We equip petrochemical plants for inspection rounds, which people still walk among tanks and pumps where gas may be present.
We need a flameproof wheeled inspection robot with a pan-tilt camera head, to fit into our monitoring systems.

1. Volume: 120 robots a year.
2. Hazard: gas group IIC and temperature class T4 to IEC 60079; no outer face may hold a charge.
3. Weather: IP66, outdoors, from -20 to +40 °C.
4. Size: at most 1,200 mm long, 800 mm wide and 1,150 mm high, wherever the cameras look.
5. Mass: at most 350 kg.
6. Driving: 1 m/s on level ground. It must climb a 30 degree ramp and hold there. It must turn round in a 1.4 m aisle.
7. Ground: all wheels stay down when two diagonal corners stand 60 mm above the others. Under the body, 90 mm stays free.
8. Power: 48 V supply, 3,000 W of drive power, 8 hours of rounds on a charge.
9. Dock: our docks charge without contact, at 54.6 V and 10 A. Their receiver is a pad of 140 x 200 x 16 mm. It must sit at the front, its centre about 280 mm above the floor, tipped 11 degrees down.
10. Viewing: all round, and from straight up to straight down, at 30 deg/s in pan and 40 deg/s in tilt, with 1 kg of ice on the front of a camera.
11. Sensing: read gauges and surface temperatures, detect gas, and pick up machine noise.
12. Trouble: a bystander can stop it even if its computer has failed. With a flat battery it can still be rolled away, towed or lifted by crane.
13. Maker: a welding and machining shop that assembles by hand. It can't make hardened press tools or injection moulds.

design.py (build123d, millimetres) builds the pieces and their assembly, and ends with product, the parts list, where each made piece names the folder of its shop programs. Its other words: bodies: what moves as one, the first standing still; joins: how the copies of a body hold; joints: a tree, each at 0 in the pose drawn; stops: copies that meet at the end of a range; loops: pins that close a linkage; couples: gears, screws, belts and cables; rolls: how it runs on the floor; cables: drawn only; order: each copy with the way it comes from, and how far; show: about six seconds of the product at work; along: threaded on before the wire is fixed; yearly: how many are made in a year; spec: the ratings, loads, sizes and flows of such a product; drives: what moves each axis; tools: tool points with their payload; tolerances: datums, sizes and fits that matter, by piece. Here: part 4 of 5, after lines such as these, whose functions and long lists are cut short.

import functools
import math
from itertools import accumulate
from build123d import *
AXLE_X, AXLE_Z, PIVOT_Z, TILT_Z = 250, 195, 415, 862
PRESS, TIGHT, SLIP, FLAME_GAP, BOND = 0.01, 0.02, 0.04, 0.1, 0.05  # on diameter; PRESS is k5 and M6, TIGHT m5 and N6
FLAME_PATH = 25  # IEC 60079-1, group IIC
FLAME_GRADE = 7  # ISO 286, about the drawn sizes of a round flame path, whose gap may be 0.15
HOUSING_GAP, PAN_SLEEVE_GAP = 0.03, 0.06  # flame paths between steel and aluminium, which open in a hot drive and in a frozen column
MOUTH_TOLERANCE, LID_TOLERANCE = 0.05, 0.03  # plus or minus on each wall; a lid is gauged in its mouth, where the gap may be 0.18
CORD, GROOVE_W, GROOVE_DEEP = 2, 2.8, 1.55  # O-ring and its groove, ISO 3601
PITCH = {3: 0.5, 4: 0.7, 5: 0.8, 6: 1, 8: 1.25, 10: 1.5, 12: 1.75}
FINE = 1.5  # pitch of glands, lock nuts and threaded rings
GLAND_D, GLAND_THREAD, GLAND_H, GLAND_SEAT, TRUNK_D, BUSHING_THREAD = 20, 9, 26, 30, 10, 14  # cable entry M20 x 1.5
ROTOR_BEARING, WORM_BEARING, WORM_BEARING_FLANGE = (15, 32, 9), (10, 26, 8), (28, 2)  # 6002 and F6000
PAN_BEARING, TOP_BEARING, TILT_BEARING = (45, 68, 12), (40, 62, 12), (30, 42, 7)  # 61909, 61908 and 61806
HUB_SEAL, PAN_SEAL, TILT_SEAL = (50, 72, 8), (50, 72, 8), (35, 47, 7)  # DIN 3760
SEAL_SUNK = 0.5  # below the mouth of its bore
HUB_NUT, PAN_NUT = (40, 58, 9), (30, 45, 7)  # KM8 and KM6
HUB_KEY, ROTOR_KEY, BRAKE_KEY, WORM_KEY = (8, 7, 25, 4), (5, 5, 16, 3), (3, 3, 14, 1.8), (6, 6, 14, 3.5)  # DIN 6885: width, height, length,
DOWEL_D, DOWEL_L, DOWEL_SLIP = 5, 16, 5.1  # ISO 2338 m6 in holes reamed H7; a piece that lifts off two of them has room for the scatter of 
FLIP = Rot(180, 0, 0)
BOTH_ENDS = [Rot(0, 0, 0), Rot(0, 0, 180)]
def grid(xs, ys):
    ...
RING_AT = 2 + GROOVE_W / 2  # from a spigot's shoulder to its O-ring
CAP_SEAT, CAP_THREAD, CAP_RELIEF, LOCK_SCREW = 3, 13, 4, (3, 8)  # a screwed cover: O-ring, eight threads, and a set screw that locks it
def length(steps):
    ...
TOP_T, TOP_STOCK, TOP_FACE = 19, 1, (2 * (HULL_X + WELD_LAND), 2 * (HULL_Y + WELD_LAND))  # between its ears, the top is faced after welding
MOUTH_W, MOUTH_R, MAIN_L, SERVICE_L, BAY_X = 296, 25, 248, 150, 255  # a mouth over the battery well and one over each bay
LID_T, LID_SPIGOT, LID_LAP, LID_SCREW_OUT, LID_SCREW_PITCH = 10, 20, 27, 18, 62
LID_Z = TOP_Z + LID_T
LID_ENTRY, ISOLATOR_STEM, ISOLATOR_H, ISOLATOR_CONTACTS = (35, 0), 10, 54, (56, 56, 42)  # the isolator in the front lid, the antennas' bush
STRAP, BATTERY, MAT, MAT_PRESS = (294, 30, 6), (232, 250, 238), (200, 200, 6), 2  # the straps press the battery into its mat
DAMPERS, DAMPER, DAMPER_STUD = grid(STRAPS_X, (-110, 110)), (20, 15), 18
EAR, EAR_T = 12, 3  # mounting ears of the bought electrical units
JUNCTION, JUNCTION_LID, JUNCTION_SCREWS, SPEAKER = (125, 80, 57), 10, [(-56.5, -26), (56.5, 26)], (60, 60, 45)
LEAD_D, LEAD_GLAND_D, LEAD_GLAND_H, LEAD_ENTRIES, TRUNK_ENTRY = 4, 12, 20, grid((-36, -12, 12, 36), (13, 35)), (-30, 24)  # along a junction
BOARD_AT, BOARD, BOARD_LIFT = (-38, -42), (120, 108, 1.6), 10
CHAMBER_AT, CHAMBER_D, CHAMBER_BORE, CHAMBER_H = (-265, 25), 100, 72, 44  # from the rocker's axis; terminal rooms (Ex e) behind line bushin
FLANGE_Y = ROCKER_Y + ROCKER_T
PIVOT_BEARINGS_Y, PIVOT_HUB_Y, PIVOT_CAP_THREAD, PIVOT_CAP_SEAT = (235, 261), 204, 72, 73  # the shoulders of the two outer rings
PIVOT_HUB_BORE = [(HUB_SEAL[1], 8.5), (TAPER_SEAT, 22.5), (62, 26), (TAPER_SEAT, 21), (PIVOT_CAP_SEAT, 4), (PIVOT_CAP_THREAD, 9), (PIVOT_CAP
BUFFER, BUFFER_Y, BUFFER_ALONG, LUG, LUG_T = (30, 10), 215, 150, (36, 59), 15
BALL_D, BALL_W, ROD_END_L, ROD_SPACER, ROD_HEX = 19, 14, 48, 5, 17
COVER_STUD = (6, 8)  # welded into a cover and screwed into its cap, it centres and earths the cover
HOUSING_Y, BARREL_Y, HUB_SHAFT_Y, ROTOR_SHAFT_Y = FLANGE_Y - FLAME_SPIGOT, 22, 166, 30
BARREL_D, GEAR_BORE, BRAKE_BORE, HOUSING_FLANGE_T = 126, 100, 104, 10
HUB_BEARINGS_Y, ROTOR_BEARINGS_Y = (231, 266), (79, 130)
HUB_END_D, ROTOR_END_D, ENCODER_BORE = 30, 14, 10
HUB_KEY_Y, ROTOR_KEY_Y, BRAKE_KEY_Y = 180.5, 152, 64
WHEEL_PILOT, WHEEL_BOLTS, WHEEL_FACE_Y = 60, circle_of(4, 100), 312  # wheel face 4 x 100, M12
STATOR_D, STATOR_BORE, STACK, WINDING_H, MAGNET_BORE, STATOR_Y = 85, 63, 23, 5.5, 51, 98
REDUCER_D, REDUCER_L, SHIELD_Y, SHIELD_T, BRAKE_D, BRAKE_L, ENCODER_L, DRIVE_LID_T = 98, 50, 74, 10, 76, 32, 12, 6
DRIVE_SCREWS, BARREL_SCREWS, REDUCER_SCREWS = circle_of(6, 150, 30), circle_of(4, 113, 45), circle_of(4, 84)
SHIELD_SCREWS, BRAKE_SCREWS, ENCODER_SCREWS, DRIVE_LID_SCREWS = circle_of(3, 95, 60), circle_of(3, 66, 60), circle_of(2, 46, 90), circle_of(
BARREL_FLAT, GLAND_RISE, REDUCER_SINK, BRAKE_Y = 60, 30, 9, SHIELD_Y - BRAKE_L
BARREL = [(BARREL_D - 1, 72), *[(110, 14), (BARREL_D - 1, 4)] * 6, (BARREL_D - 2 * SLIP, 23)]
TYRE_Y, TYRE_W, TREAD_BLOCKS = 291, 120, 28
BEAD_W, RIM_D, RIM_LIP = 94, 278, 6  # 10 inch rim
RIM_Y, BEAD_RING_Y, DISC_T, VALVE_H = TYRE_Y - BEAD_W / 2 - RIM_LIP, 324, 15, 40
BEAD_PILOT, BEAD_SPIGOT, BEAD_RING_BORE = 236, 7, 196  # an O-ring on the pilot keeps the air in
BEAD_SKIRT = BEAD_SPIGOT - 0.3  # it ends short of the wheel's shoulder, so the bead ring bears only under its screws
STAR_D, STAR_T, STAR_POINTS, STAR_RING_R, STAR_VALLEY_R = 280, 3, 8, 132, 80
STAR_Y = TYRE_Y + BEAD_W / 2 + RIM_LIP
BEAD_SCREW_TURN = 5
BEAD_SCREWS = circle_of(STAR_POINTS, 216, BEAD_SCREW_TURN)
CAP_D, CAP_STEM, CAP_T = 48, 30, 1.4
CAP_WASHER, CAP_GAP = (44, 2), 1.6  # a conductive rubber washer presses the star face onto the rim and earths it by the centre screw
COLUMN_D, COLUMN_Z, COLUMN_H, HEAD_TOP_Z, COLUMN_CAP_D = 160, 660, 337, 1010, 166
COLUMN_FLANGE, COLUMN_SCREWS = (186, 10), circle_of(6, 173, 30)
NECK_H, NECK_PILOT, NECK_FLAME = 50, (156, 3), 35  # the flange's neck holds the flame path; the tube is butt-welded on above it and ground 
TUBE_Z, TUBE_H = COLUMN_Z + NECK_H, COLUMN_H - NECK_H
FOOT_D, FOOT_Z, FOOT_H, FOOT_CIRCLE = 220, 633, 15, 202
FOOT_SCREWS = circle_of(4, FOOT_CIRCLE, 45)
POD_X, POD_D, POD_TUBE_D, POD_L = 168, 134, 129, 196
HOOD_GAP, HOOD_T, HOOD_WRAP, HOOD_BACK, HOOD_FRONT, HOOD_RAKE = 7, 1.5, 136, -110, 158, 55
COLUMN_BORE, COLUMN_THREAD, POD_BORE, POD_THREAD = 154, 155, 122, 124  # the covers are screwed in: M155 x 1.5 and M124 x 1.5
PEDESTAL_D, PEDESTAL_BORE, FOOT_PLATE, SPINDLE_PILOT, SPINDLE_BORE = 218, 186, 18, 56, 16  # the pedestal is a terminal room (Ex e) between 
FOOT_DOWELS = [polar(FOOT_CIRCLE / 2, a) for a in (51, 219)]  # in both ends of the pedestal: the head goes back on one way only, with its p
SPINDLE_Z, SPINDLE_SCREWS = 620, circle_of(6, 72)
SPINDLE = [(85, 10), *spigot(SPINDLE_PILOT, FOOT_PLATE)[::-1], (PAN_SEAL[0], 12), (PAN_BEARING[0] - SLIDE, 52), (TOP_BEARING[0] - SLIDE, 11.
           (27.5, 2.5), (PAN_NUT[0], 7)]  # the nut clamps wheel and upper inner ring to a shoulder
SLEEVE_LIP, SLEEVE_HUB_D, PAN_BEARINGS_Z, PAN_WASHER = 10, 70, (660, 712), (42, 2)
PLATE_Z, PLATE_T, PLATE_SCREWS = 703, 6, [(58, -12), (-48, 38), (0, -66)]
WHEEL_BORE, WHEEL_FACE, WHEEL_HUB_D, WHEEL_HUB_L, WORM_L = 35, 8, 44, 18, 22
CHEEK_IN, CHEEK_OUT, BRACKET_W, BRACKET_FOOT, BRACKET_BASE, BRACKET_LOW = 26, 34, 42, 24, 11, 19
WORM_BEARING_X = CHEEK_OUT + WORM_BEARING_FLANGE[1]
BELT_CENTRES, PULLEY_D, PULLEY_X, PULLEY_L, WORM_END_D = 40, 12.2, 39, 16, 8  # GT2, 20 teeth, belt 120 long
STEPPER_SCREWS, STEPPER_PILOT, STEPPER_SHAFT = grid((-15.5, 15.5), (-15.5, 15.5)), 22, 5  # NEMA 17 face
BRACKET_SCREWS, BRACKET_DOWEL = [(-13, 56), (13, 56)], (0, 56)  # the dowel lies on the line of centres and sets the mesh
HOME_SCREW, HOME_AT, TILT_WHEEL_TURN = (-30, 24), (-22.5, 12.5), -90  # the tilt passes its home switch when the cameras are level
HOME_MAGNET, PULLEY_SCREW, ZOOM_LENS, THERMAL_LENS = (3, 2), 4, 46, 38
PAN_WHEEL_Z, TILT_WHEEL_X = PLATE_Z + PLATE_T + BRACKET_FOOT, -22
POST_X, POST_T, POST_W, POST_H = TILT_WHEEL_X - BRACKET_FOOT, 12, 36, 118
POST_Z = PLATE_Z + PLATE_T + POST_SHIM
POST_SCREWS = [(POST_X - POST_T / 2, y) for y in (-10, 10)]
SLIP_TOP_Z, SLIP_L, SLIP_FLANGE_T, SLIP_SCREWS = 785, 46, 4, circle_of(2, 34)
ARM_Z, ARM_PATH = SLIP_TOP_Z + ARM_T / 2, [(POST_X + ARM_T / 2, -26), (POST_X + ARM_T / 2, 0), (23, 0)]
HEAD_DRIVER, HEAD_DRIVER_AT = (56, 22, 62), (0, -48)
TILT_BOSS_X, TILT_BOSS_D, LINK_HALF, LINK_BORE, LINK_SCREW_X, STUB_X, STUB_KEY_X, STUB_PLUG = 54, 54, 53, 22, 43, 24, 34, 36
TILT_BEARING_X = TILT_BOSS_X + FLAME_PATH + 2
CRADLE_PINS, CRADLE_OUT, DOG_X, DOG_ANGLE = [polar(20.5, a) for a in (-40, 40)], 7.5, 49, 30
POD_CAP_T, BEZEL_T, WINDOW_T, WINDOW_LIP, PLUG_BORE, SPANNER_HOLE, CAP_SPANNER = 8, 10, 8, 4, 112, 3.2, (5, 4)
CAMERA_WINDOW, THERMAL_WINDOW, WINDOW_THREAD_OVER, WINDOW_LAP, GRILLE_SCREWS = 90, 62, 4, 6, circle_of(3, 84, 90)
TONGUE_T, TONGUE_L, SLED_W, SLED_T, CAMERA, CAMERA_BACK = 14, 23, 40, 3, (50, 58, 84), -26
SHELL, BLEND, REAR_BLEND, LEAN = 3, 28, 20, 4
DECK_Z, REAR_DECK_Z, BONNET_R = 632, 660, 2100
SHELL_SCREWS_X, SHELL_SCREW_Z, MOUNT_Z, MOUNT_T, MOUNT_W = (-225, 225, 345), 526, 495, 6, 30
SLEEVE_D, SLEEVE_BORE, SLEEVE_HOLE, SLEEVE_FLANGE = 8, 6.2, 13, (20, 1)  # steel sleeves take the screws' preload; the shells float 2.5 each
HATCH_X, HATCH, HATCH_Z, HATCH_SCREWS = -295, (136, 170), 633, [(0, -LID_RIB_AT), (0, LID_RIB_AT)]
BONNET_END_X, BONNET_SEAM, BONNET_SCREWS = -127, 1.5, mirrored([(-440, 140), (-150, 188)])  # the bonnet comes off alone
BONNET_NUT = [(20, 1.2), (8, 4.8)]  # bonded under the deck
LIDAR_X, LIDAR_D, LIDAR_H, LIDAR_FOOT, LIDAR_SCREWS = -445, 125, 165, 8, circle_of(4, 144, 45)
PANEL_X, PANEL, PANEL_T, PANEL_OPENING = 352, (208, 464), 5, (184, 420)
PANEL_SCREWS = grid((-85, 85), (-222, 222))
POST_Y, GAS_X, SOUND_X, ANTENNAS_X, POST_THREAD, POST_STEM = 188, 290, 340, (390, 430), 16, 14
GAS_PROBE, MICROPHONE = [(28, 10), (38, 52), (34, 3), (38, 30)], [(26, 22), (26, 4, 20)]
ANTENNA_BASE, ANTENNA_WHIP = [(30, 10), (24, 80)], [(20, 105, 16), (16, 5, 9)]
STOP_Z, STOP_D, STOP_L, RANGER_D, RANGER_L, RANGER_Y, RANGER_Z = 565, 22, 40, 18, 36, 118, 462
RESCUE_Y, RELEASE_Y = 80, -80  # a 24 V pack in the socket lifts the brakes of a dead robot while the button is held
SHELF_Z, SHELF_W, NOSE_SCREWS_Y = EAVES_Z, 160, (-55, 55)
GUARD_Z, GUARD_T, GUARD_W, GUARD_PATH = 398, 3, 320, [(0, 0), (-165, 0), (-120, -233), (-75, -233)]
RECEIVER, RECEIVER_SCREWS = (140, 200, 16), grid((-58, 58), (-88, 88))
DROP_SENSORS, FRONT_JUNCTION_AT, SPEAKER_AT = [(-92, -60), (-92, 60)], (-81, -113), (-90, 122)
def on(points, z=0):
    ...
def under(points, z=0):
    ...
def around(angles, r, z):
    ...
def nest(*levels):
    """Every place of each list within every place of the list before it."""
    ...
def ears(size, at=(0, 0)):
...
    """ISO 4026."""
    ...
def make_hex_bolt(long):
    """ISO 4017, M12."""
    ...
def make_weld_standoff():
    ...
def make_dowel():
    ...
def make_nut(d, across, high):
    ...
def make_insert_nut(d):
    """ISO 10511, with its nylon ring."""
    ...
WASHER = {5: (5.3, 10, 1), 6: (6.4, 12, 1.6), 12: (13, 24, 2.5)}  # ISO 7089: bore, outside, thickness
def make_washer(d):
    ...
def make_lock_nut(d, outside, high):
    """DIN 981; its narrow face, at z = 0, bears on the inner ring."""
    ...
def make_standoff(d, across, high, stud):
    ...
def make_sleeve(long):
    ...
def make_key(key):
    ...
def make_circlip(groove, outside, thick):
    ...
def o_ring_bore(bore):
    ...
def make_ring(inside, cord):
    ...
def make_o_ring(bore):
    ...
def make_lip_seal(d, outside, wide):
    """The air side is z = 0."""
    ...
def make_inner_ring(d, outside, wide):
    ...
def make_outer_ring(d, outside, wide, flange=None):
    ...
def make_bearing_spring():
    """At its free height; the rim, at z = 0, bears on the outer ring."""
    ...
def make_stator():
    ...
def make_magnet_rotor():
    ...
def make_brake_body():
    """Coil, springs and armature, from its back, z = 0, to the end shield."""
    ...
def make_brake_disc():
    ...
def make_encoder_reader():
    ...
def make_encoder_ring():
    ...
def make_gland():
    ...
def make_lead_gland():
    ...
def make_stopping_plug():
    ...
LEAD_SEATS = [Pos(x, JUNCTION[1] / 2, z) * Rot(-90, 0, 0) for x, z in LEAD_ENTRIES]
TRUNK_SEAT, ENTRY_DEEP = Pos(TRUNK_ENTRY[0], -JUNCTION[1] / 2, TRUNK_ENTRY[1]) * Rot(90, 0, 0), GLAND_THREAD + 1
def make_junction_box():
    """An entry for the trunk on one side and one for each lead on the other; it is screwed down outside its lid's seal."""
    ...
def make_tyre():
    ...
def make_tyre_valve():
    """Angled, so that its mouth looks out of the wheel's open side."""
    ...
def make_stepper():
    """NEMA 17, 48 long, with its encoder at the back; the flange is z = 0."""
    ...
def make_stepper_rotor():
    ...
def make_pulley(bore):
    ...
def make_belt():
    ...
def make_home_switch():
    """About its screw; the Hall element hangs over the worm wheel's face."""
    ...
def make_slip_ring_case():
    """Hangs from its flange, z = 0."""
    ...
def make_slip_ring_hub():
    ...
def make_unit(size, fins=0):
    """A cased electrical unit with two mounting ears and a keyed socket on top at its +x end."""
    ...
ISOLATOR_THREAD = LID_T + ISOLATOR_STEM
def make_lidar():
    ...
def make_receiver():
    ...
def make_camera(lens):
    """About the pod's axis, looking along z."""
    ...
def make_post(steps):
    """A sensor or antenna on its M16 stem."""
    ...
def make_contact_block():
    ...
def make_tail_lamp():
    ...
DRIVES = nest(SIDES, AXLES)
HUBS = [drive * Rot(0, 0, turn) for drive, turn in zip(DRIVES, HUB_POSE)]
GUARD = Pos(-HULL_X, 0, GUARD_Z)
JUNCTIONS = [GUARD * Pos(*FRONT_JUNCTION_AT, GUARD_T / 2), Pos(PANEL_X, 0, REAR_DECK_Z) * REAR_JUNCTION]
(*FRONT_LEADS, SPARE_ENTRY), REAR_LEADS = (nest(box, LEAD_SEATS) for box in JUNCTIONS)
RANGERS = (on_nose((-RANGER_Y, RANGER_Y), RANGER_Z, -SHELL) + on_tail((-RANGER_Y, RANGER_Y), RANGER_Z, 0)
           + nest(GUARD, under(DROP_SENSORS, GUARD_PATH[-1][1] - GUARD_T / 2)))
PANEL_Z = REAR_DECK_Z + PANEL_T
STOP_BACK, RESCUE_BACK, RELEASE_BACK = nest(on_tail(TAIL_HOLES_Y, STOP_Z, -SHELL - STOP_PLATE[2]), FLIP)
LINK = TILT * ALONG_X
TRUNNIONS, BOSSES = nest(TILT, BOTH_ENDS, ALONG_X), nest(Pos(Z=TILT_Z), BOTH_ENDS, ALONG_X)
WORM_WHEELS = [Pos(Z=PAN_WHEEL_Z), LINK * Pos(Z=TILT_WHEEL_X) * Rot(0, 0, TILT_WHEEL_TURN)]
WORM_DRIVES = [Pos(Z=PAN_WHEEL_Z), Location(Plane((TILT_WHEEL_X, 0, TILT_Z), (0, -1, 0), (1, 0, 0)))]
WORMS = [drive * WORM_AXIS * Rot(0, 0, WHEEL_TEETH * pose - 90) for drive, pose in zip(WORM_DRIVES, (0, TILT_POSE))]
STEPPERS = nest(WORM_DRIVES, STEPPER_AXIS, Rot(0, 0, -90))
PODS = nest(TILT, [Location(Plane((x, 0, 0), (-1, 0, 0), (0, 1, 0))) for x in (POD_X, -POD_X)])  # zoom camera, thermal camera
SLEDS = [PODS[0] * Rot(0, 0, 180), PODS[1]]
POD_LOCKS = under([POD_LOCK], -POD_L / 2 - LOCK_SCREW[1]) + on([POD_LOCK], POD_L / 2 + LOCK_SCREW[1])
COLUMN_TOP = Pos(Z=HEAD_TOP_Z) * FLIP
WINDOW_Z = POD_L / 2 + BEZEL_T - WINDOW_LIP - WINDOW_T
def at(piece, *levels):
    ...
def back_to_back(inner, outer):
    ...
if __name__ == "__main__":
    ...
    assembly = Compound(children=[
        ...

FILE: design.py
        *at(make_o_ring(GEAR_BORE), DRIVES, Pos(Z=FLANGE_Y - RING_AT)),  # Housing ring
        *at(make_motor_barrel(), DRIVES, Pos(Z=BARREL_Y)),  # Motor barrel
        *at(make_cap_screw(6, 20), DRIVES, on(BARREL_SCREWS, FLANGE_Y + HOUSING_FLANGE_T)),  # Barrel screw
        *at(make_stator(), DRIVES, Pos(Z=STATOR_Y)),  # Motor stator
        *at(make_magnet_rotor(), DRIVES, Pos(Z=STATOR_Y)),  # Motor rotor
        *at(make_rotor_shaft(), DRIVES, Pos(Z=ROTOR_SHAFT_Y)),  # Rotor shaft
        *at(make_key(ROTOR_KEY), DRIVES, key_seat(ROTOR_KEY, ROTOR_END_D, ROTOR_KEY_Y)),  # Rotor key
        *at(make_key(BRAKE_KEY), DRIVES, key_seat(BRAKE_KEY, ENCODER_BORE, BRAKE_KEY_Y)),  # Brake key
        *at(make_outer_ring(*ROTOR_BEARING), DRIVES, [Pos(Z=y) for y in ROTOR_BEARINGS_Y]),  # Rotor bearing outer ring
        *at(make_inner_ring(*ROTOR_BEARING), DRIVES, [Pos(Z=y) for y in ROTOR_BEARINGS_Y]),  # Rotor bearing inner ring
        *at(make_bearing_spring(), DRIVES, under(CENTRE, ROTOR_BEARINGS_Y[0])),  # Bearing spring
        *at(make_end_shield(), DRIVES, Pos(Z=SHIELD_Y)),  # End shield
        *at(make_cap_screw(4, 16), DRIVES, under(SHIELD_SCREWS, SHIELD_Y)),  # Shield screw
        *at(make_brake_body(), DRIVES, Pos(Z=BRAKE_Y)),  # Brake body
        *at(make_brake_disc(), DRIVES, Pos(Z=BRAKE_Y)),  # Brake disc
        *at(make_cap_screw(4, 40), DRIVES, under(BRAKE_SCREWS, BRAKE_Y)),  # Brake screw
        *at(make_encoder_reader(), DRIVES, Pos(Z=BRAKE_Y - ENCODER_L)),  # Encoder reader
        *at(make_encoder_ring(), DRIVES, Pos(Z=BRAKE_Y - ENCODER_L)),  # Encoder ring
        *at(make_cap_screw(3, 8), DRIVES, under(ENCODER_SCREWS, BRAKE_Y - EAR_T)),  # Encoder screw
        *at(make_drive_lid(), DRIVES, Pos(Z=BARREL_Y - DRIVE_LID_T)),  # Drive lid
        *at(make_o_ring(BRAKE_BORE), DRIVES, Pos(Z=BARREL_Y + RING_AT)),  # Drive lid ring
        *at(make_cap_screw(5, 16), DRIVES, under(DRIVE_LID_SCREWS, BARREL_Y - DRIVE_LID_T)),  # Drive lid screw

        *at(make_wheel(), HUBS, Pos(Z=RIM_Y)),  # Wheel
        *at(make_tyre(), HUBS, Pos(Z=TYRE_Y)),  # Tyre
        *at(make_tyre_valve(), HUBS, around([0], WHEEL_INSIDE[0][0] / 2 - 0.15, RIM_Y + VALVE_H), FLIP),  # Tyre valve
        *at(make_bead_ring(), HUBS, Pos(Z=BEAD_RING_Y - BEAD_SKIRT)),  # Bead ring
        *at(make_o_ring(BEAD_PILOT), HUBS, Pos(Z=BEAD_RING_Y - BEAD_SPIGOT + RING_AT)),  # Rim seal
        *at(make_cap_screw(6, 16), HUBS, on(BEAD_SCREWS, BEAD_RING_Y + RIM_LIP)),  # Bead ring screw
        *at(make_washer(12), HUBS, on(WHEEL_BOLTS, WHEEL_FACE_Y + DISC_T)),  # Wheel washer
        *at(make_hex_bolt(30), HUBS, on(WHEEL_BOLTS, WHEEL_FACE_Y + DISC_T + WASHER[12][2])),  # Wheel bolt
        *at(make_star_face(), HUBS, Pos(Z=STAR_Y) * Rot(0, 0, BEAD_SCREW_TURN - 180 / STAR_POINTS)),  # Star face
        *at(turned([CAP_WASHER], [(CAP_STEM, CAP_WASHER[1])], edge=0), HUBS, Pos(Z=STAR_Y + STAR_T)),  # Cap washer
        *at(make_centre_cap(), HUBS, Pos(Z=WHEEL_FACE_Y + DISC_T)),  # Centre cap
        *at(make_cap_screw(8, 25), HUBS, Pos(Z=WHEEL_FACE_Y + DISC_T + CENTRE_CAP_SEAT)),  # Centre screw

        Pos(Z=PEDESTAL_Z) * make_pedestal(),  # Pedestal-1
        Pos(Z=PEDESTAL_Z + CORD / 2) * make_ring(*PEDESTAL_SEAL),  # Pedestal seal-1
        *at(make_dowel(), on(FOOT_DOWELS, PEDESTAL_Z) + on(FOOT_DOWELS, FOOT_Z), Pos(Z=-DOWEL_L / 2)),  # Pedestal dowel
        Pos(Z=FOOT_Z - FOOT_SPIGOT) * make_head_foot(),  # Head foot-1
        Pos(Z=FOOT_Z - RING_AT) * make_o_ring(PEDESTAL_BORE),  # Pedestal ring-1
        *at(make_cap_screw(8, 130), on(FOOT_SCREWS, FOOT_Z + FOOT_H)),  # Foot screw
        Pos(Z=SPINDLE_Z) * make_pan_spindle(),  # Pan spindle-1
        Pos(Z=SPINDLE_Z + SPINDLE[0][1] + RING_AT) * make_o_ring(SPINDLE_PILOT),  # Spindle ring-1
        *at(make_cap_screw(6, 20), under(SPINDLE_SCREWS, SPINDLE_Z)),  # Spindle screw
        Pos(Z=COLUMN_Z - SLEEVE_LIP) * make_pan_sleeve(),  # Pan sleeve-1
        Pos(Z=COLUMN_Z - SLEEVE_LIP + SEAL_SUNK) * make_lip_seal(*PAN_SEAL),  # Pan seal-1
        Pos(Z=PAN_BEARINGS_Z[0]) * make_outer_ring(*PAN_BEARING),  # Pan bearing outer ring-1
        Pos(Z=PAN_BEARINGS_Z[0]) * make_inner_ring(*PAN_BEARING),  # Pan bearing inner ring-1
        Pos(Z=PAN_BEARINGS_Z[1]) * make_outer_ring(*TOP_BEARING),  # Upper pan bearing outer ring-1
        Pos(Z=PAN_BEARINGS_Z[1]) * make_inner_ring(*TOP_BEARING),  # Upper pan bearing inner ring-1
        Pos(Z=PAN_WHEEL_Z + WHEEL_HUB_L / 2) * turned([PAN_WASHER], [(PAN_NUT[0] + 0.1, PAN_WASHER[1])], edge=0),  # Pan washer-1
        Pos(Z=PAN_WHEEL_Z + WHEEL_HUB_L / 2 + PAN_WASHER[1]) * make_lock_nut(*PAN_NUT),  # Pan nut-1
        Pos(Z=PLATE_Z) * make_motor_plate(),  # Motor plate-1
        *at(make_cap_screw(5, 16), on(PLATE_SCREWS, PLATE_Z + PLATE_T)),  # Motor plate screw
        Pos(POST_X, 0, PLATE_Z + PLATE_T) * make_post_shim(),  # Post shim-1
        Pos(POST_X, 0, POST_Z) * make_tilt_post(),  # Tilt post-1
        *at(make_countersunk_screw(16), under(POST_SCREWS, PLATE_Z)),  # Post screw
        *at(make_worm_wheel(), WORM_WHEELS),  # Worm wheel
        *at(make_key(WORM_KEY), WORM_WHEELS, key_seat(WORM_KEY, WHEEL_BORE, 0)),  # Worm wheel key
        *at(turned([HOME_MAGNET], edge=0), WORM_WHEELS, under([HOME_AT], WHEEL_FACE / 2)),  # Home magnet
        *at(make_worm_bracket(), WORM_DRIVES),  # Worm bracket
        *at(make_cap_screw(4, 16), WORM_DRIVES, on(BRACKET_SCREWS, BRACKET_BASE - BRACKET_FOOT)),  # Bracket screw
        *at(make_dowel(), WORM_DRIVES, under([BRACKET_DOWEL], BRACKET_BASE - BRACKET_FOOT)),  # Bracket dowel
        *at(make_worm(), WORMS),  # Worm
        *at(make_outer_ring(*WORM_BEARING, WORM_BEARING_FLANGE), WORMS, back_to_back(WORM_BEARING_X, -WORM_BEARING_X)),  # Worm bearing outer ring
        *at(make_inner_ring(*WORM_BEARING), WORMS, back_to_back(WORM_BEARING_X, -WORM_BEARING_X)),  # Worm bearing inner ring
        *at(make_circlip(9.6, 14, 1), WORMS, back_to_back(-WORM_BEARING_X, WORM_BEARING_X)),  # Worm circlip
        *at(make_stepper(), STEPPERS, Pos(Z=CHEEK_IN)),  # Stepper
        *at(make_stepper_rotor(), STEPPERS, Pos(Z=CHEEK_IN)),  # Stepper rotor
        *at(make_cap_screw(3, 12), STEPPERS, on(STEPPER_SCREWS, CHEEK_OUT)),  # Stepper screw
        *at(make_pulley(WORM_END_D), WORMS, Pos(Z=PULLEY_X)),  # Worm pulley
        *at(make_pulley(STEPPER_SHAFT), STEPPERS, Pos(Z=PULLEY_X)),  # Stepper pulley
        *at(make_set_screw(3, 4), WORMS, around([0], WORM_END_D / 2 - SET_FLAT + 4, PULLEY_X + PULLEY_SCREW)),  # Pulley set screw
        *at(make_set_screw(3, 4), STEPPERS, around([0], STEPPER_SHAFT / 2 - SET_FLAT + 4, PULLEY_X + PULLEY_SCREW)),  # Pulley set screw
        *at(make_belt(), STEPPERS, Rot(0, 0, 90) * Pos(BELT_CENTRES / 2, 0, PULLEY_X + 8.5)),  # Belt
        *at(make_home_switch(), WORM_DRIVES, on([HOME_SCREW], BRACKET_LOW)),  # Home switch
        *at(make_cap_screw(3, 8), WORM_DRIVES, on([HOME_SCREW], BRACKET_LOW + EAR_T)),  # Home switch screw
        Pos(Z=ARM_Z) * make_slip_ring_arm(),  # Slip ring arm-1
        *at(make_cap_screw(3, 16), ARM_SCREWS, under(CENTRE, -POST_T)),  # Arm screw
        Pos(Z=SLIP_TOP_Z) * make_slip_ring_case(),  # Slip ring case-1
        Pos(Z=SLIP_TOP_Z) * make_slip_ring_hub(),  # Slip ring hub-1
        *at(make_cap_screw(3, 8), under(SLIP_SCREWS, SLIP_TOP_Z - SLIP_FLANGE_T)),  # Slip ring screw
        Pos(*HEAD_DRIVER_AT, PLATE_Z + PLATE_T) * make_unit(HEAD_DRIVER),  # Head driver-1
        *at(make_cap_screw(4, 8), on(ears(HEAD_DRIVER, HEAD_DRIVER_AT), PLATE_Z + PLATE_T + EAR_T)),  # Head driver screw
        Pos(Z=TUBE_Z) * make_column(),  # Column-1
        Pos(Z=COLUMN_Z) * make_column_flange(),  # Column flange-1
        COLUMN_TOP * make_column_cap(),  # Column cap-1
        COLUMN_TOP * Pos(Z=COLUMN_CAP_T + CAP_SEAT / 2) * make_o_ring(COLUMN_THREAD + 1),  # Column cap ring-1
        Pos(Z=COLUMN_Z + RING_AT) * make_o_ring(COLUMN_BORE),  # Column ring-1
        *at(make_cap_screw(6, 20), on(COLUMN_SCREWS, COLUMN_Z + COLUMN_FLANGE[1])),  # Column screw
        *at(make_tilt_boss(), BOSSES, Pos(Z=TILT_BOSS_X)),  # Tilt boss
        *at(make_dowel(), BOSSES, on(CRADLE_PINS, TILT_BOSS_X - CRADLE_OUT)),  # Tilt stop pin
        *at(make_outer_ring(*TILT_BEARING), TRUNNIONS, Pos(Z=TILT_BEARING_X)),  # Tilt bearing outer ring
        *at(make_inner_ring(*TILT_BEARING), TRUNNIONS, Pos(Z=TILT_BEARING_X)),  # Tilt bearing inner ring
        *at(make_lip_seal(*TILT_SEAL), TRUNNIONS, under(CENTRE, TILT_BOSS_X + length(TILT_BOSS_BORE) - SEAL_SUNK)),  # Tilt seal
        *at(make_tilt_stub(), TRUNNIONS, Pos(Z=STUB_X)),  # Tilt stub
        *at(make_key(WORM_KEY), TRUNNIONS, key_seat(WORM_KEY, LINK_BORE, STUB_KEY_X)),  # Stub key
        *at(make_dowel(), LINK, DOGS, Pos(Z=0.5)),  # Tilt dog
        LINK * Pos(Z=-LINK_HALF) * make_tilt_link(),  # Tilt link-1
        LINK * Pos(Z=TILT_WHEEL_X + WHEEL_HUB_L / 2) * make_circlip(33, 41, 1.5),  # Link circlip-1
        *at(make_set_screw(6, 8), TRUNNIONS, around([180], LINK_BORE / 2 - STUB_FLAT + 8, LINK_SCREW_X)),  # Link set screw
        *at(make_pod_tube(), [PODS[0] * Rot(0, 180, 0), PODS[1]]),  # Pod tube
        *at(make_pod_cap(), PODS, Pos(Z=-POD_L / 2 - POD_CAP_T)),  # Pod cap
        *at(make_o_ring(POD_THREAD + 1), PODS, [Pos(Z=s * (POD_L - CAP_SEAT) / 2) for s in (-1, 1)]),  # Pod ring
        *at(make_set_screw(*LOCK_SCREW), nest(PODS, POD_LOCKS) + nest(COLUMN_TOP, under([COLUMN_LOCK], COLUMN_CAP_T - LOCK_SCREW[1]))),  # Cover lock screw
        PODS[0] * Pos(Z=POD_L / 2 - length(POD_PLUG)) * make_camera_bezel(),  # Camera bezel-1
        PODS[1] * Pos(Z=POD_L / 2 - length(POD_PLUG)) * make_thermal_bezel(),  # Thermal bezel-1
        PODS[0] * Pos(Z=WINDOW_Z) * turned([(CAMERA_WINDOW, WINDOW_T)]),  # Camera window-1
        PODS[1] * Pos(Z=WINDOW_Z) * turned([(THERMAL_WINDOW, WINDOW_T)]),  # Thermal window-1
        PODS[0] * Pos(Z=WINDOW_Z - WINDOW_T) * make_camera_window_ring(),  # Camera window ring-1
        PODS[1] * Pos(Z=WINDOW_Z - WINDOW_T) * make_thermal_window_ring(),  # Thermal window ring-1
        PODS[1] * Pos(Z=POD_L / 2 + BEZEL_T) * make_window_grille(),  # Window grille-1
        *at(make_cap_screw(3, 6), PODS[1], on(GRILLE_SCREWS, POD_L / 2 + BEZEL_T + HOOD_T)),  # Grille screw
        *at(make_camera_sled(), SLEDS),  # Camera sled
        *at(make_cap_screw(4, 12), SLEDS, SLED_SCREWS),  # Sled screw
        SLEDS[0] * make_camera(ZOOM_LENS),  # Zoom camera-1
        SLEDS[1] * make_camera(THERMAL_LENS),  # Thermal camera-1
        *at(make_cap_screw(3, 8), SLEDS, CAMERA_SCREWS, Pos(Z=SLED_T)),  # Camera screw
        PODS[0] * Pos(Z=WINDOW_Z - 20) * turned([(76, 8)], [(ZOOM_LENS + 2 * BOND, 8)]),  # Fill light-1
        PODS[0] * Pos(Z=WINDOW_Z - 12) * turned([(52, 12)], [(42, 12)]),  # Lens collar-1
        *at(make_sun_hood(), PODS),  # Sun hood
        *at(make_weld_standoff(), PODS, POD_STUDS),  # Hood standoff
        *at(make_button_screw(4, 6), PODS, POD_STUDS, Pos(Z=HOOD_GAP + HOOD_T)),  # Hood screw

        Location() * make_front_cowl(),  # Front cowl-1
        Location() * make_deck(),  # Deck-1
        Location() * make_bonnet(),  # Bonnet-1
        *at(make_button_screw(5, 12), on_bonnet(BONNET_SCREWS, 0)),  # Bonnet screw
        *at(turned(BONNET_NUT, [(5, length(BONNET_NUT))]), on_bonnet(BONNET_SCREWS, -2 * SHELL), FLIP),  # Bonnet nut
        Location() * make_nose(),  # Nose-1
        Location() * make_rear_cowl(),  # Rear cowl-1
        *at(make_arch_trim(), BOTH_ENDS, Pos(Z=PIVOT_Z)),  # Arch trim
        *at(make_button_screw(6, 14), on_flanks(SHELL_SCREWS_X, SHELL_SCREW_Z, SLEEVE_FLANGE[1])),  # Shell screw
        *at(make_button_screw(6, 10), on_nose(NOSE_SCREWS_Y, RANGER_Z, SLEEVE_FLANGE[1] - SHELL)),  # Nose screw

        *at(make_sleeve(2 * SHELL), on_flanks(SHELL_SCREWS_X, SHELL_SCREW_Z, 0)),  # Shell sleeve
        *at(make_sleeve(SHELL), on_nose(NOSE_SCREWS_Y, RANGER_Z, -SHELL)),  # Nose sleeve
        *at(turned([(24, SHELL)], [(SLEEVE_HOLE, SHELL)]), on_flanks(SHELL_SCREWS_X[2:], SHELL_SCREW_Z, -2 * SHELL)),  # Shell spacer
        Location() * make_left_lamp_lens(),  # Left lamp lens-1
        Location() * make_right_lamp_lens(),  # Right lamp lens-1
        Location() * make_left_light_strip(),  # Left light strip-1
        Location() * make_right_light_strip(),  # Right light strip-1
        *at(make_tail_lamp_bezel(), TAIL_LAMPS),  # Tail lamp bezel
        *at(make_tail_lamp(), TAIL_LAMPS),  # Tail lamp
        Pos(HATCH_X, 0, HATCH_Z) * make_hatch(),  # Hatch-1
        *at(make_standoff(5, 8, HATCH_Z - SHELL - LID_Z, 8), Pos(X=HATCH_X), on(HATCH_SCREWS, LID_Z)),  # Hatch standoff
        *at(make_button_screw(5, 12), Pos(X=HATCH_X), on(HATCH_SCREWS, HATCH_Z)),  # Hatch screw
        Pos(LIDAR_X, 0, SHELF_Z) * make_lidar(),  # Lidar-1
        *at(make_cap_screw(6, 14), Pos(X=LIDAR_X), on(LIDAR_SCREWS, SHELF_Z + LIDAR_FOOT)),  # Lidar screw
        GUARD * GUARD_FACE * make_receiver(),  # Charging receiver-1
        *at(make_cap_screw(4, 12), GUARD * GUARD_FACE, on(RECEIVER_SCREWS, EAR_T)),  # Receiver screw
        *at(make_junction_box(), JUNCTIONS),  # Junction box
        *at(make_gland(), JUNCTIONS, TRUNK_SEAT),  # Trunk gland
        *at(make_lead_gland(), FRONT_LEADS + REAR_LEADS),  # Lead gland
        SPARE_ENTRY * make_stopping_plug(),  # Stopping plug-1
        GUARD * Pos(*SPEAKER_AT, GUARD_T / 2) * make_unit(SPEAKER),  # Sounder-1
        *at(make_cap_screw(4, 8), JUNCTIONS[1], on(JUNCTION_SCREWS, EAR_T)),  # Panel box screw
        *at(make_cap_screw(4, 12), nest(JUNCTIONS[0], on(JUNCTION_SCREWS, EAR_T)) + nest(GUARD, on(ears(SPEAKER, SPEAKER_AT), GUARD_T / 2 + EAR_T))),  # Box screw
        *at(make_insert_nut(4), GUARD, GUARD_SCREWS, under(CENTRE, -GUARD_T)),  # Guard nut
        *at(turned([(RANGER_D, RANGER_L), (26, 4)], z=-RANGER_L, edge=1), RANGERS),  # Range sensor
        *at(make_nut(RANGER_D, 24, 4), RANGERS, under(CENTRE, -SHELL)),  # Range sensor nut
        *at(turned([(STOP_D, 16), (34, 8), (20, 8), (40, 8), (40, 4, 28)], z=-16), on_tail([0], STOP_Z, 0)),  # Stop button
        *at(make_stop_plate(), on_tail([0], STOP_Z, -SHELL), FLIP),  # Stop plate
        STOP_BACK * make_contact_block(),  # Stop contacts-1
        *at(turned([(STOP_D, 16), (30, 8), (22, 3)], z=-16), on_tail([RELEASE_Y], STOP_Z, 0)),  # Release button
        RELEASE_BACK * make_contact_block(),  # Release contacts-1
        *at(turned([(STOP_D, STOP_L), (30, 4), (26, 10), (26, 2, 22)], z=-STOP_L), on_tail([RESCUE_Y], STOP_Z, 0)),  # Rescue socket
        RESCUE_BACK * make_nut(STOP_D, 27, 4),  # Rescue socket nut-1
        Pos(PANEL_X, 0, REAR_DECK_Z) * make_sensor_panel(),  # Sensor panel-1
        *at(make_button_screw(5, 16), Pos(X=PANEL_X), on(PANEL_SCREWS, PANEL_Z)),  # Panel screw
        *at(make_washer(5), Pos(X=PANEL_X), under(PANEL_SCREWS, REAR_DECK_Z - SHELL)),  # Panel washer
        *at(make_insert_nut(5), Pos(X=PANEL_X), under(PANEL_SCREWS, REAR_DECK_Z - SHELL - WASHER[5][2])),  # Panel nut
        *at(make_nut(POST_THREAD, 22, 6), under(grid((GAS_X, SOUND_X, *ANTENNAS_X), (-POST_Y, POST_Y)), REAR_DECK_Z), Rot(0, 0, 30)),  # Post nut
        *at(make_post(GAS_PROBE), on(grid([GAS_X], (-POST_Y, POST_Y)), PANEL_Z)),  # Gas probe
        *at(make_post(MICROPHONE), on(grid([SOUND_X], (-POST_Y, POST_Y)), PANEL_Z)),  # Microphone
        *at(make_post(ANTENNA_BASE), on(grid(ANTENNAS_X, (-POST_Y, POST_Y)), PANEL_Z)),  # Antenna base
        *at(turned(ANTENNA_WHIP), on(grid(ANTENNAS_X, (-POST_Y, POST_Y)), PANEL_Z + length(ANTENNA_BASE))),  # Antenna whip
    ])


# ================================================================ parts list
S355, C45, CRMO, STAINLESS = "structural steel S355", "steel C45", "alloy steel 42CrMo4", "stainless steel 304"
ALU, ALU_SHEET = "aluminium 6061-T6", "aluminium 5052-H32"
BLUE, BLACK, BRUSHED = "#0a5cc8 paint", "#17181b paint", "stainless steel"


def made(material, finish, *names):
    return {name: {"folder": name.lower().replace(" ", "_"), "material": material, "finish": finish} for name in names}


def standard(size, *names, **more):
    return {name: {"bought": size, **more} for name in names}


def unit(what, material, finish, grams, **more):
    """The parts of one bought unit, each with its mass."""
    return {name: {"bought": what, "material": material, "finish": finish, "grams": g, **more} for name, g in grams.items()}


def threads(male, d, places, depth, pitch=None):
    return [{"male": male, "d": d, "pitch": pitch or PITCH.get(d, FINE), "from": p.position, "to": (p * Pos(Z=-depth)).position} for p in places]


PIECES = {
    **made(S355, BLACK, "Hull side", "Hull end", "Well floor", "Hull top", "Hull rib", "Tray rail", "Pivot boss", "Stop lug", "Terminal chamber", "Shell mount",
           "Gland boss", "Bulkhead", "Side rib", "Shelf rib", "Tow lug", "Main lid", "Service lid", "Beam bracket", "Lidar shelf", "Guard", "Guard cheek", "Rocker", "Balance beam", "Pivot hub", "Hub housing"),
    **made(S355, "zinc steel", "Battery strap", "Tie rod"),
    **made(S355, BLACK, "Front lifting post", "Rear lifting post"),
    **made(CRMO, "blackened steel", "Pivot stub", "Hub shaft"),
    **made(C45, "steel", "Rotor shaft", "End shield", "Worm"),
    **made(STAINLESS, BRUSHED, "Beam pin", "Pan spindle", "Column", "Column flange", "Tilt boss", "Tilt stub", "Tilt link", "Pod tube", "Window grille", "Slip ring arm", "Post shim"),
    **made(ALU, BLACK, "Chamber lid", "Pivot cap", "Motor barrel", "Drive lid", "Bead ring", "Centre cap", "Pedestal", "Head foot", "Sensor panel"),
    **made(ALU, "aluminium", "Pan sleeve", "Motor plate", "Tilt post", "Worm bracket", "Star face", "Column cap", "Pod cap", "Camera bezel", "Thermal bezel"),
    **made(ALU_SHEET, "aluminium", "Bay tray", "Computer tray", "Camera sled", "Stop plate"),
    **made(ALU_SHEET, BLUE, "Side cover", "Sun hood"),
    **made("aluminium A356", BLACK, "Wheel"),
    **made("phosphor bronze", "bronze", "Worm wheel"),
    **made("acetal (POM)", "black plastic", "Camera window ring", "Thermal window ring"),
    **made("ABS", BLUE, "Front cowl", "Rear cowl"),
    **made("ABS", BLACK, "Deck", "Bonnet", "Nose"),
    **made("foam", "black rubber", "Arch trim"),  # integral-skin polyurethane, carbon-filled to under 100 megohm, bonded with conductive glue
    **made("PA12", BLACK, "Hatch", "Tail lamp bezel"),
    **made("resin", "white plastic", "Left lamp lens", "Right lamp lens"),
    **made("foam", "black rubber", "Battery mat"),  # closed-cell EPDM
    **made("FR4", "green", "Control board"),

    # Screws and studs in tapped holes, and the pivot caps, go in with medium thread locker, which no join lists
    **standard("ISO4762 M3x6", "Board screw", "Grille screw"),
    **standard("ISO4762 M3x8", "Encoder screw", "Home switch screw", "Slip ring screw", "Camera screw"),
    **standard("ISO4762 M3x12", "Stepper screw"),
    **standard("ISO4762 M3x16", "Arm screw"),
    **standard("ISO4762 M4x8", "Head driver screw", "Bay unit screw", "Tray unit screw", "Panel box screw"),
    **standard("ISO4762 M4x12", "Box screw", "Receiver screw", "Sled screw"),
    **standard("ISO4762 M4x16", "Shield screw", "Bracket screw"),
    **standard("ISO4762 M4x40", "Brake screw"),
    **standard("ISO4762 M5x16", "Drive lid screw", "Motor plate screw"),
    **standard("ISO4762 M6x14", "Rail screw", "Lidar screw", "Handle screw"),
    **standard("ISO4762 M6x16", "Bead ring screw", finish=BRUSHED),
    **standard("ISO4762 M6x20", "Barrel screw", "Spindle screw"),
    **standard("ISO4762 M6x20", "Column screw", finish=BRUSHED),
    **standard("ISO4762 M6x50", "Reducer screw"),  # class 12.9
    **standard("ISO4762 M8x20", "Lid screw", "Pivot stub screw", "Pivot hub screw"),  # class 12.9
    **standard("ISO4762 M8x25", "Centre screw", finish="blackened steel"),
    **standard("ISO4762 M8x130", "Foot screw", finish=BRUSHED),
    **standard("ISO4762 M10x25", "Drive screw"),
    **standard("ISO4762 M10x30", "Rod end screw"),
    **standard("ISO4762 M10x40", "Beam screw"),
    **standard("ISO4017 M12x30", "Wheel bolt", finish="blackened steel"),
    **standard("ISO4017 M12x40", "Lifting post bolt"),
    **standard("ISO7380 M10x12", "Blanking screw", finish="blackened steel"),  # an eye bolt takes its place for lifting
    **standard("ISO7380 M4x6", "Hood screw", finish=BRUSHED),
    **standard("ISO7380 M5x12", "Hatch screw", "Bonnet screw", finish="blackened steel"),
    **standard("ISO7380 M5x16", "Panel screw", finish=BRUSHED),
    **standard("ISO7380 M6x14", "Shell screw", finish=BLUE),
    **standard("ISO7380 M6x10", "Nose screw", finish="blackened steel"),
    **standard("ISO10642 M5x12", "Chamber screw"),
    **standard("ISO10642 M5x16", "Post screw"),
    **standard("ISO4026 M3x4", "Pulley set screw"),
    **standard("ISO4026 M3x8", "Cover lock screw", finish=BRUSHED),
    **standard("ISO2338 5x16", "Bracket dowel", "Tilt stop pin", "Tilt dog", "Pedestal dowel"),
    **standard("ISO4032 M5", "Tray nut"),
    **standard("ISO4026 M6x8", "Link set screw"),
    **standard("ISO10511 M4", "Guard nut"),
    **standard("ISO7040 M5", "Panel nut"),
    **standard("ISO7040 M6", "Earth nut", "Damper nut"),
    **standard("ISO7089 M5", "Panel washer"),
    **standard("ISO7089 M6", "Earth washer"),
    **standard("ISO7089 M12", "Wheel washer", finish="blackened steel"),
    **standard("ISO4035 M10", "Rod end nut"),
    **standard("MAGNET 3x2", "Home magnet"),
    **standard("BEARING 6002", "Rotor bearing outer ring", "Rotor bearing inner ring"),
    **{name: {"bought": f"ORING {o_ring_bore(bore)}x{CORD}"} for name, bore in
       (("Chamber ring", CHAMBER_BORE), ("Housing ring", GEAR_BORE), ("Drive lid ring", BRAKE_BORE), ("Column ring", COLUMN_BORE), ("Pod ring", POD_THREAD + 1),
        ("Column cap ring", COLUMN_THREAD + 1), ("Pedestal ring", PEDESTAL_BORE), ("Spindle ring", SPINDLE_PILOT), ("Pivot cap ring", PIVOT_CAP_SEAT), ("Rim seal", BEAD_PILOT))},
    **standard(f"ORING {PEDESTAL_SEAL[0]}x{CORD}", "Pedestal seal"),

    **unit("O-ring 348 x 3, NBR", "rubber", "black rubber", {"Main lid seal": 10}),
    **unit("O-ring 286 x 3, NBR", "rubber", "black rubber", {"Service lid seal": 8}),
    **unit("taper roller bearing 32008, 40 x 68 x 19", "bearing steel 100Cr6", "ground steel",
           {"Hub bearing outer ring": 89, "Hub bearing inner ring": 181, "Pivot bearing outer ring": 89, "Pivot bearing inner ring": 181}),
    **unit("ball bearing 61909, 45 x 68 x 12", "bearing steel 100Cr6", "ground steel", {"Pan bearing outer ring": 85, "Pan bearing inner ring": 50}),
    **unit("ball bearing 61908, 40 x 62 x 12", "bearing steel 100Cr6", "ground steel", {"Upper pan bearing outer ring": 72, "Upper pan bearing inner ring": 43}),
    **unit("thin section ball bearing 61806, 30 x 42 x 7", "bearing steel 100Cr6", "ground steel", {"Tilt bearing outer ring": 16, "Tilt bearing inner ring": 10}),
    **unit("flanged ball bearing F6000, 10 x 26 x 8", "bearing steel 100Cr6", "ground steel", {"Worm bearing outer ring": 15, "Worm bearing inner ring": 5}),
    **unit("disc spring for ball bearings, 31.7 x 20.4 x 0.4", "spring steel", "blackened steel", {"Bearing spring": 1.4}, flexible=True),
    **unit("rotary shaft seal 50 x 72 x 8, FKM", "rubber FKM", "black rubber", {"Hub seal": 37, "Pivot seal": 37, "Pan seal": 37}),
    **unit("rotary shaft seal 35 x 47 x 7, FKM", "rubber FKM", "black rubber", {"Tilt seal": 12}),
    **unit("lock nut KM8, M40 x 1.5, self-locking", C45, "steel", {"Hub nut": 85, "Pivot nut": 85}, threads=threads(False, HUB_NUT[0], under(CENTRE), HUB_NUT[2])),
    **unit("lock nut KM6, M30 x 1.5, self-locking", C45, "steel", {"Pan nut": 43}, threads=threads(False, PAN_NUT[0], under(CENTRE), PAN_NUT[2])),
    **unit("parallel key DIN 6885 A 8 x 7 x 25", C45, "steel", {"Hub key": 10}),
    **unit("parallel key DIN 6885 A 5 x 5 x 16", C45, "steel", {"Rotor key": 3}),
    **unit("parallel key DIN 6885 A 6 x 6 x 14", C45, "steel", {"Worm wheel key": 4, "Stub key": 4}),
    **unit("parallel key DIN 6885 A 3 x 3 x 14", C45, "steel", {"Brake key": 1}),
    **unit("shim ring DIN 988 30 x 42 x 2", C45, "steel", {"Pan washer": 11}),
    **unit("external circlip DIN 471 10 x 1", "spring steel", "blackened steel", {"Worm circlip": 0.4}, flexible=True),
    **unit("external circlip DIN 471 35 x 1.5", "spring steel", "blackened steel", {"Link circlip": 4}, flexible=True),
    **unit("rod end M10, male", C45, "zinc steel", {"Rod end": 45}, threads=threads(True, 10, [Pos(X=ROD_END_L) * ALONG_X], 29)),
    **unit("rod end M10, male", "bearing steel 100Cr6", "ground steel", {"Rod end ball": 16}),
    **unit("spacer sleeve 10.5 x 15 x 5", S355, "zinc steel", {"Rod end spacer": 3.5}),
    **unit("flanged spacer sleeve 6.2 x 8 x 6, flange 20", STAINLESS, BLUE, {"Shell sleeve": 3}),
    **unit("flanged spacer sleeve 6.2 x 8 x 3, flange 20", STAINLESS, "blackened steel", {"Nose sleeve": 2.5}),
    **unit("rubber grommet for a 20 mm hole, 20 x 15, 3 mm panel", "rubber", "black rubber", {"Grommet": 2}, flexible=True),
    **unit("conductive rubber washer 30 x 44 x 2, carbon-filled NBR", "rubber", "black rubber", {"Cap washer": 2}),
    **unit("foam lens collar 42 x 52 x 12, self-adhesive", "foam", "black rubber", {"Lens collar": 1}),  # keeps the fill light's glare out of the lens
    **unit("nylon spacer 13 x 24 x 3", "PA6", "black plastic", {"Shell spacer": 1}),
    **unit("flanged sintered bush 20 x 26 x 20, flange 32 x 3", "sintered bronze", "bronze", {"Beam bush": 34}),
    **unit("stop buffer 30 x 10, 90 Shore A, stud M6 x 15", "polyurethane rubber", "black rubber", {"Buffer": 20}, threads=threads(True, 6, on(CENTRE), LUG_T)),
    **unit("rubber buffer mount 20 x 15 M6, studs 6 and 18 mm", "rubber", "black rubber", {"Tray damper": 20},
           threads=threads(True, 6, on(CENTRE), STRAP[2]) + threads(True, 6, under(CENTRE, DAMPER[1]), DAMPER_STUD)),
    **unit("hexagon standoff M3 x 10, male-female", "brass C360", "brass", {"Board standoff": 2},
           threads=threads(True, 3, on(CENTRE), 6) + threads(False, 3, on(CENTRE, BOARD_LIFT), 7)),
    **unit("hexagon standoff M5 x 100, male-female", S355, "zinc steel", {"Hatch standoff": 42},
           threads=threads(True, 5, on(CENTRE), 8) + threads(False, 5, on(CENTRE, HATCH_Z - SHELL - LID_Z), 12)),
    **unit("weld stud M6 x 12", "mild steel S235", "steel", {"Earth stud": 3}, threads=threads(True, 6, under(CENTRE), 12)),
    **unit("weld stud ISO 13918 PT M5 x 12", "mild steel S235", "steel", {"Tray stud": 2}, threads=threads(True, 5, under(CENTRE, 1), 11)),
    **unit("weld stud 8 x 7 with inside thread M4", STAINLESS, BRUSHED, {"Hood standoff": 2.2}, threads=threads(False, 4, on(CENTRE, HOOD_GAP), HOOD_GAP - 1)),
    **unit("weld stud M6 x 8, AlMg3", ALU_SHEET, "aluminium", {"Cover stud": 0.6}, threads=threads(True, COVER_STUD[0], under(CENTRE), COVER_STUD[1])),
    **unit("bonding fastener, inside thread M5 on a base of 20", STAINLESS, BRUSHED, {"Bonnet nut": 4}, threads=threads(False, 5, under(CENTRE), length(BONNET_NUT))),
    **unit("antistatic bridge handle, 140 between its holes for M6", "PA6-GF30", "black plastic", {"Lid handle": 65}),
    **unit("antistatic earthing strap, conductive rubber 25 x 3", "rubber", "black rubber", {"Earth strap": 42}),
    **unit("Ex d barrier cable gland M20 x 1.5 with O-ring and a potted insert that draws out with its cable", "brass C360", "nickel", {"Cable gland": 70},
           threads=threads(True, GLAND_D, on(CENTRE), GLAND_THREAD)),
    **unit("Ex e cable gland M20 x 1.5 with O-ring, IP68", "brass C360", "nickel", {"Trunk gland": 55}, threads=threads(True, GLAND_D, on(CENTRE), GLAND_THREAD)),
    **unit("Ex e cable gland M12 x 1.5 with O-ring, IP68", "brass C360", "nickel", {"Lead gland": 18}, threads=threads(True, LEAD_GLAND_D, on(CENTRE), GLAND_THREAD - 1, FINE)),
    **unit("Ex e stopping plug M12 x 1.5 with O-ring", "brass C360", "nickel", {"Stopping plug": 10}, threads=threads(True, LEAD_GLAND_D, on(CENTRE), GLAND_THREAD - 1, FINE)),
    **unit("Ex d line bushing M20 x 1.5 with plug-in terminal block", "brass C360", "brass", {"Line bushing": 160},
           threads=threads(True, GLAND_D, on(CENTRE), BUSHING_THREAD)),
    **unit("Ex d coaxial bushing M20 x 1.5 with O-ring, four ways of 50 ohm to 6 GHz", "brass C360", "nickel", {"Coaxial bushing": 110},
           threads=threads(True, GLAND_D, on(CENTRE), BUSHING_THREAD)),

    **unit("planetary reducer, two stages, 70:1, 150 N m", "case-hardening steel 16MnCr5", "steel", {"Reducer case": 1500, "Reducer sun": 280, "Reducer carrier": 430}),
    **unit("frameless servo motor 85 x 23, 48 V 750 W, 2.4 N m, 3000 rpm (3500 at most), with thermistor", "electrical steel M270-35A", "copper", {"Motor stator": 464}),
    **unit("frameless servo motor 85 x 23, 48 V 750 W, 2.4 N m, 3000 rpm (3500 at most), with thermistor", "mild steel S235", "nickel", {"Motor rotor": 191}),
    **unit("spring-applied brake 2 N m, 24 V 15 W, bore 10", "mild steel S235", "zinc steel", {"Brake body": 597}, threads=threads(False, 3, under(ENCODER_SCREWS), 8)),
    **unit("spring-applied brake 2 N m, 24 V 15 W, bore 10", "mild steel S235", "steel", {"Brake disc": 53}),
    **unit("magnetic encoder kit, bore 10, 12800 steps, 5 V", "zinc", "zinc", {"Encoder reader": 32, "Encoder ring": 28}),
    **unit("tubeless pneumatic tyre 120/55-10, antistatic", "rubber", "black rubber", {"Tyre": 3000}),
    **unit("angled screw-in tyre valve M8 with its seal", "brass C360", "brass", {"Tyre valve": 20}, threads=threads(True, 8, on(CENTRE), 6)),
    **unit("NEMA stepper motor 17, 42 x 48, D shaft 5, 0.55 N m, 2 A, with encoder", "electrical steel M400-50A", "black paint", {"Stepper": 295}, threads=threads(False, 3, on(STEPPER_SCREWS), 4.5)),
    **unit("NEMA stepper motor 17, 42 x 48, D shaft 5, 0.55 N m, 2 A, with encoder", "stainless steel 303", "ground steel", {"Stepper rotor": 90}),
    **unit("timing pulley GT2, 20 teeth, bore 8", ALU, "aluminium", {"Worm pulley": 5}, threads=threads(False, 3, around([0], 8, PULLEY_SCREW), 4)),
    **unit("timing pulley GT2, 20 teeth, bore 5", ALU, "aluminium", {"Stepper pulley": 6}, threads=threads(False, 3, around([0], 8, PULLEY_SCREW), 5.5)),
    **unit("timing belt GT2, 6 x 120", "rubber", "black rubber", {"Belt": 1}),
    **unit("Hall home sensor 5 V", "PA6", "black plastic", {"Home switch": 2}),
    **unit("capsule slip ring 22, 4 x 5 A and two Ethernet channels", "PA6", "black plastic", {"Slip ring case": 18}),
    **unit("capsule slip ring 22, 4 x 5 A and two Ethernet channels", "PA6", "brass", {"Slip ring hub": 12}),

    **unit("lithium iron phosphate battery 48 V 50 Ah, with management board and its isolated RS-485 port, thermistor, heater and two handles", "steel DC01", "#35507a paint", {"Battery": 23000}),
    **unit("servo driver 48 V, 20 A, 60 A peak, CAN, two-channel safe torque off", ALU, "dark grey paint", {"Servo driver": 600}),
    **unit("servo driver 48 V, 20 A, 60 A peak, CAN, two-channel safe torque off", "PA6", "green plastic", {"Motor plug": 25}),
    **unit("DC-DC converter 48 V to 24 V, 10 A", ALU, "aluminium", {"Converter 24 V": 420}),
    **unit("DC-DC converter 48 V to 12 V, 15 A", ALU, "aluminium", {"Converter 12 V": 420}),
    **unit("fanless industrial computer 12 V 40 W, with stereo line input", ALU, "dark grey paint", {"Computer": 1100}),
    **unit("Wi-Fi, 4G and 5G router 12 V 8 W", ALU, "grey paint", {"Radio": 180}),
    **unit("safety relay 24 V, two channels, force-guided contacts 6 A, one instant and two delayed", "PA6", "yellow plastic", {"Safety relay": 200}),
    **unit("precharge relay with 22 ohm resistor and thermal cut-out, coil 24 V", ALU, "aluminium", {"Precharge relay": 90}),
    **unit("DC contactor 48 V 150 A, coil 24 V, with mirror contact", "PA6", "black plastic", {"Contactor": 230}),
    **unit("fuse 100 A 80 V in its holder", "PA6", "black plastic", {"Main fuse": 70}),
    **unit("Ex d battery isolator 48 V 150 A", ALU, "red paint", {"Isolator": 160}, threads=threads(True, GLAND_D, on(CENTRE), ISOLATOR_THREAD)),
    **unit("Ex d battery isolator 48 V 150 A", "PA6", "black plastic", {"Isolator contacts": 240}, threads=threads(False, GLAND_D, on(CENTRE), ISOLATOR_STEM + 2)),
    **unit("fuse block 58 V, line, switched and return buses of 150 A, 2 x 50 A, 15 A, 3 x 7.5 A and 2 x 1 A slow", "PA6", "black plastic", {"Fuse block": 110}),
    **unit("two-axis closed-loop stepper driver 24 V 2 A, RS-485", ALU, "dark grey paint", {"Head driver": 110}),
    **unit("zoom camera block 1080p, 30x, 24 V 6 W", ALU, "black paint", {"Zoom camera": 300}, threads=threads(False, 3, CAMERA_SCREWS, 6)),
    **unit("thermal camera 384 x 288, 24 V 3 W", ALU, "black paint", {"Thermal camera": 260}, threads=threads(False, 3, CAMERA_SCREWS, 6)),
    **unit("LED ring light 76, 24 V 3 W", ALU, "white plastic", {"Fill light": 35}),
    **unit("toughened glass window 90 x 8", "glass", "clear", {"Camera window": 127}),
    **unit("germanium window 62 x 8", "glass", "#3a3440 plastic", {"Thermal window": 128}),
    **unit("flameproof 3D lidar, 16 lines, 12 V 10 W", ALU, "#15191a paint", {"Lidar": 2800}),
    **unit("wireless charging receiver 54.6 V 10 A, potted (Ex mb)", ALU, "black paint", {"Charging receiver": 1100}),
    **unit("Ex e junction box 125 x 80 x 57, IP66, with 14 four-wire terminals, entries 1 x M20 and 8 x M12", ALU, "black paint", {"Junction box": 520},
           threads=threads(False, LEAD_GLAND_D, LEAD_SEATS, ENTRY_DEEP, FINE) + threads(False, GLAND_D, [TRUNK_SEAT], ENTRY_DEEP)),
    **unit("flameproof alarm sounder 24 V 1 W", ALU, "black paint", {"Sounder": 300}),
    **unit("flameproof infrared range sensor M18, 24 V", "brass C360", "black paint", {"Range sensor": 45}, threads=threads(True, RANGER_D, on(CENTRE), RANGER_L, 1)),
    **unit("lock nut M18 x 1", "brass C360", "nickel", {"Range sensor nut": 8}, threads=threads(False, RANGER_D, under(CENTRE), 4, 1)),
    **unit("lock nut DIN 80705 M16 x 1.5", STAINLESS, BRUSHED, {"Post nut": 10}, threads=threads(False, POST_THREAD, under(CENTRE), 6)),
    **unit("emergency stop head 22, mushroom 40", "PA6", "red plastic", {"Stop button": 35}, threads=threads(True, STOP_D, on(CENTRE), 16)),
    **unit("push button head 22, spring return", "PA6", "black plastic", {"Release button": 20}, threads=threads(True, STOP_D, on(CENTRE), 16)),
    **unit("Ex d contact block, 1 NO, 24 V 6 A", "PA6", "black plastic", {"Release contacts": 45}, threads=threads(False, STOP_D, under(CENTRE), 15)),
    **unit("Ex d contact block, 3 NC, 24 V 6 A", "PA6", "yellow plastic", {"Stop contacts": 55}, threads=threads(False, STOP_D, under(CENTRE), 15)),
    **unit("Ex d panel socket M22 x 1.5 with cap, two poles, 24 V 5 A", "brass C360", "nickel", {"Rescue socket": 110}, threads=threads(True, STOP_D, on(CENTRE), 16)),
    **unit("lock nut M22 x 1.5", "brass C360", "nickel", {"Rescue socket nut": 9}, threads=threads(False, STOP_D, under(CENTRE), 4)),
    **unit("flexible LED strip 10 x 3, 24 V 2 W, potted (Ex mb)", "PVC", "white plastic", {"Left light strip": 6, "Right light strip": 6}),
    **unit("LED side marker lamp 76 x 20, 24 V 0.5 W, potted (Ex mb), self-adhesive", "PC", "#c9c6dc plastic", {"Tail lamp": 18}),
    **unit("flameproof gas probe, 24 V", STAINLESS, BRUSHED, {"Gas probe": 380}, threads=threads(True, POST_THREAD, on(CENTRE), POST_STEM)),
    **unit("flameproof microphone, 24 V, with isolated line output", STAINLESS, BRUSHED, {"Microphone": 80}, threads=threads(True, POST_THREAD, on(CENTRE), POST_STEM)),
    **unit("flameproof antenna, 0.7 to 6 GHz", STAINLESS, BRUSHED, {"Antenna base": 190}, threads=threads(True, POST_THREAD, on(CENTRE), POST_STEM)),
    **unit("flameproof antenna, 0.7 to 6 GHz", "PA6", "#2c2e38 plastic", {"Antenna whip": 25}),
}
PIECES["Pivot hub"]["threads"] = threads(False, PIVOT_CAP_THREAD, on(CENTRE, length(PIVOT_HUB_BORE[:-1])), PIVOT_HUB_BORE[-2][1])
PIECES["Pivot cap"]["threads"] = threads(True, PIVOT_CAP_THREAD, on(CENTRE, length(PIVOT_CAP)), PIVOT_CAP[-1][1])
PIECES["Column"]["threads"] = threads(False, COLUMN_THREAD, on(CENTRE, TUBE_H - CAP_SEAT), CAP_THREAD)
PIECES["Column cap"]["threads"] = threads(True, COLUMN_THREAD, under(CENTRE, COLUMN_CAP_T + CAP_SEAT), CAP_THREAD)
PIECES["Pod tube"]["threads"] = threads(False, POD_THREAD, back_to_back(CAP_SEAT - POD_L / 2, POD_L / 2 - CAP_SEAT), CAP_THREAD)
PIECES["Pod cap"]["threads"] = threads(True, POD_THREAD, under(CENTRE, POD_CAP_T + CAP_SEAT), CAP_THREAD)
for kind, pane in (("Camera", CAMERA_WINDOW), ("Thermal", THERMAL_WINDOW)):
    PIECES[f"{kind} bezel"]["threads"] = (threads(True, POD_THREAD, under(CENTRE), CAP_THREAD)
                                          + threads(False, pane + WINDOW_THREAD_OVER, under(CENTRE, BEZEL_SKIRT), WINDOW_T - 1))
    PIECES[f"{kind} window ring"]["threads"] = threads(True, pane + WINDOW_THREAD_OVER, under(CENTRE), WINDOW_T)


# ================================================================ tolerances of the flame paths
def flame_bore(d, z):
    return {"at": (0, d / 2, z), "size": f"JS{FLAME_GRADE}"}


def flame_spigot(bore, z, gap=FLAME_GAP):
    return {"at": (0, (bore - gap) / 2, z), "size": f"js{FLAME_GRADE}"}


def flame_walls(mouth, z, within, x=0, gap=0):
    return [{"at": (x + a * (mouth - gap) / 2, b * (MOUTH_W - gap) / 2, z), "place": within} for a, b in ((1, 0), (0, 1), (-1, 0), (0, -1))]


FLAME_FACES = {
    "Hull top": [wall for x, mouth in MOUTHS for wall in flame_walls(mouth, TOP_T / 2, MOUTH_TOLERANCE, x)],
    "Main lid": flame_walls(MAIN_L, -LID_SPIGOT / 2, LID_TOLERANCE, gap=FLAME_GAP),
    "Service lid": flame_walls(SERVICE_L, -LID_SPIGOT / 2, LID_TOLERANCE, gap=FLAME_GAP),
    "Hub housing": [flame_spigot(GEAR_BORE, FLAME_PATH / 2, HOUSING_GAP)],
    "Motor barrel": [flame_bore(BRAKE_BORE, FLAME_PATH / 2), flame_bore(GEAR_BORE, length(BARREL) - FLAME_PATH / 2)],
    "Drive lid": [flame_spigot(BRAKE_BORE, DRIVE_LID_T + FLAME_PATH / 2)],
    "Head foot": [flame_bore(SPINDLE_PILOT, FOOT_SPIGOT + FOOT_H - FOOT_PLATE / 2)],
    "Pan spindle": [flame_spigot(SPINDLE_PILOT, SPINDLE[0][1] + FOOT_PLATE / 2)],
    "Pan sleeve": [flame_spigot(COLUMN_BORE, SLEEVE_LIP + FLAME_PATH / 2, PAN_SLEEVE_GAP), flame_bore(PAN_BEARING[0] + FLAME_GAP, SLEEVE_LIP + FLAME_PATH)],
    "Column flange": [flame_bore(COLUMN_BORE, NECK_FLAME / 2)],
    "Tilt boss": [flame_bore(TILT_BOSS_BORE[0][0], FLAME_PATH / 2)],
}
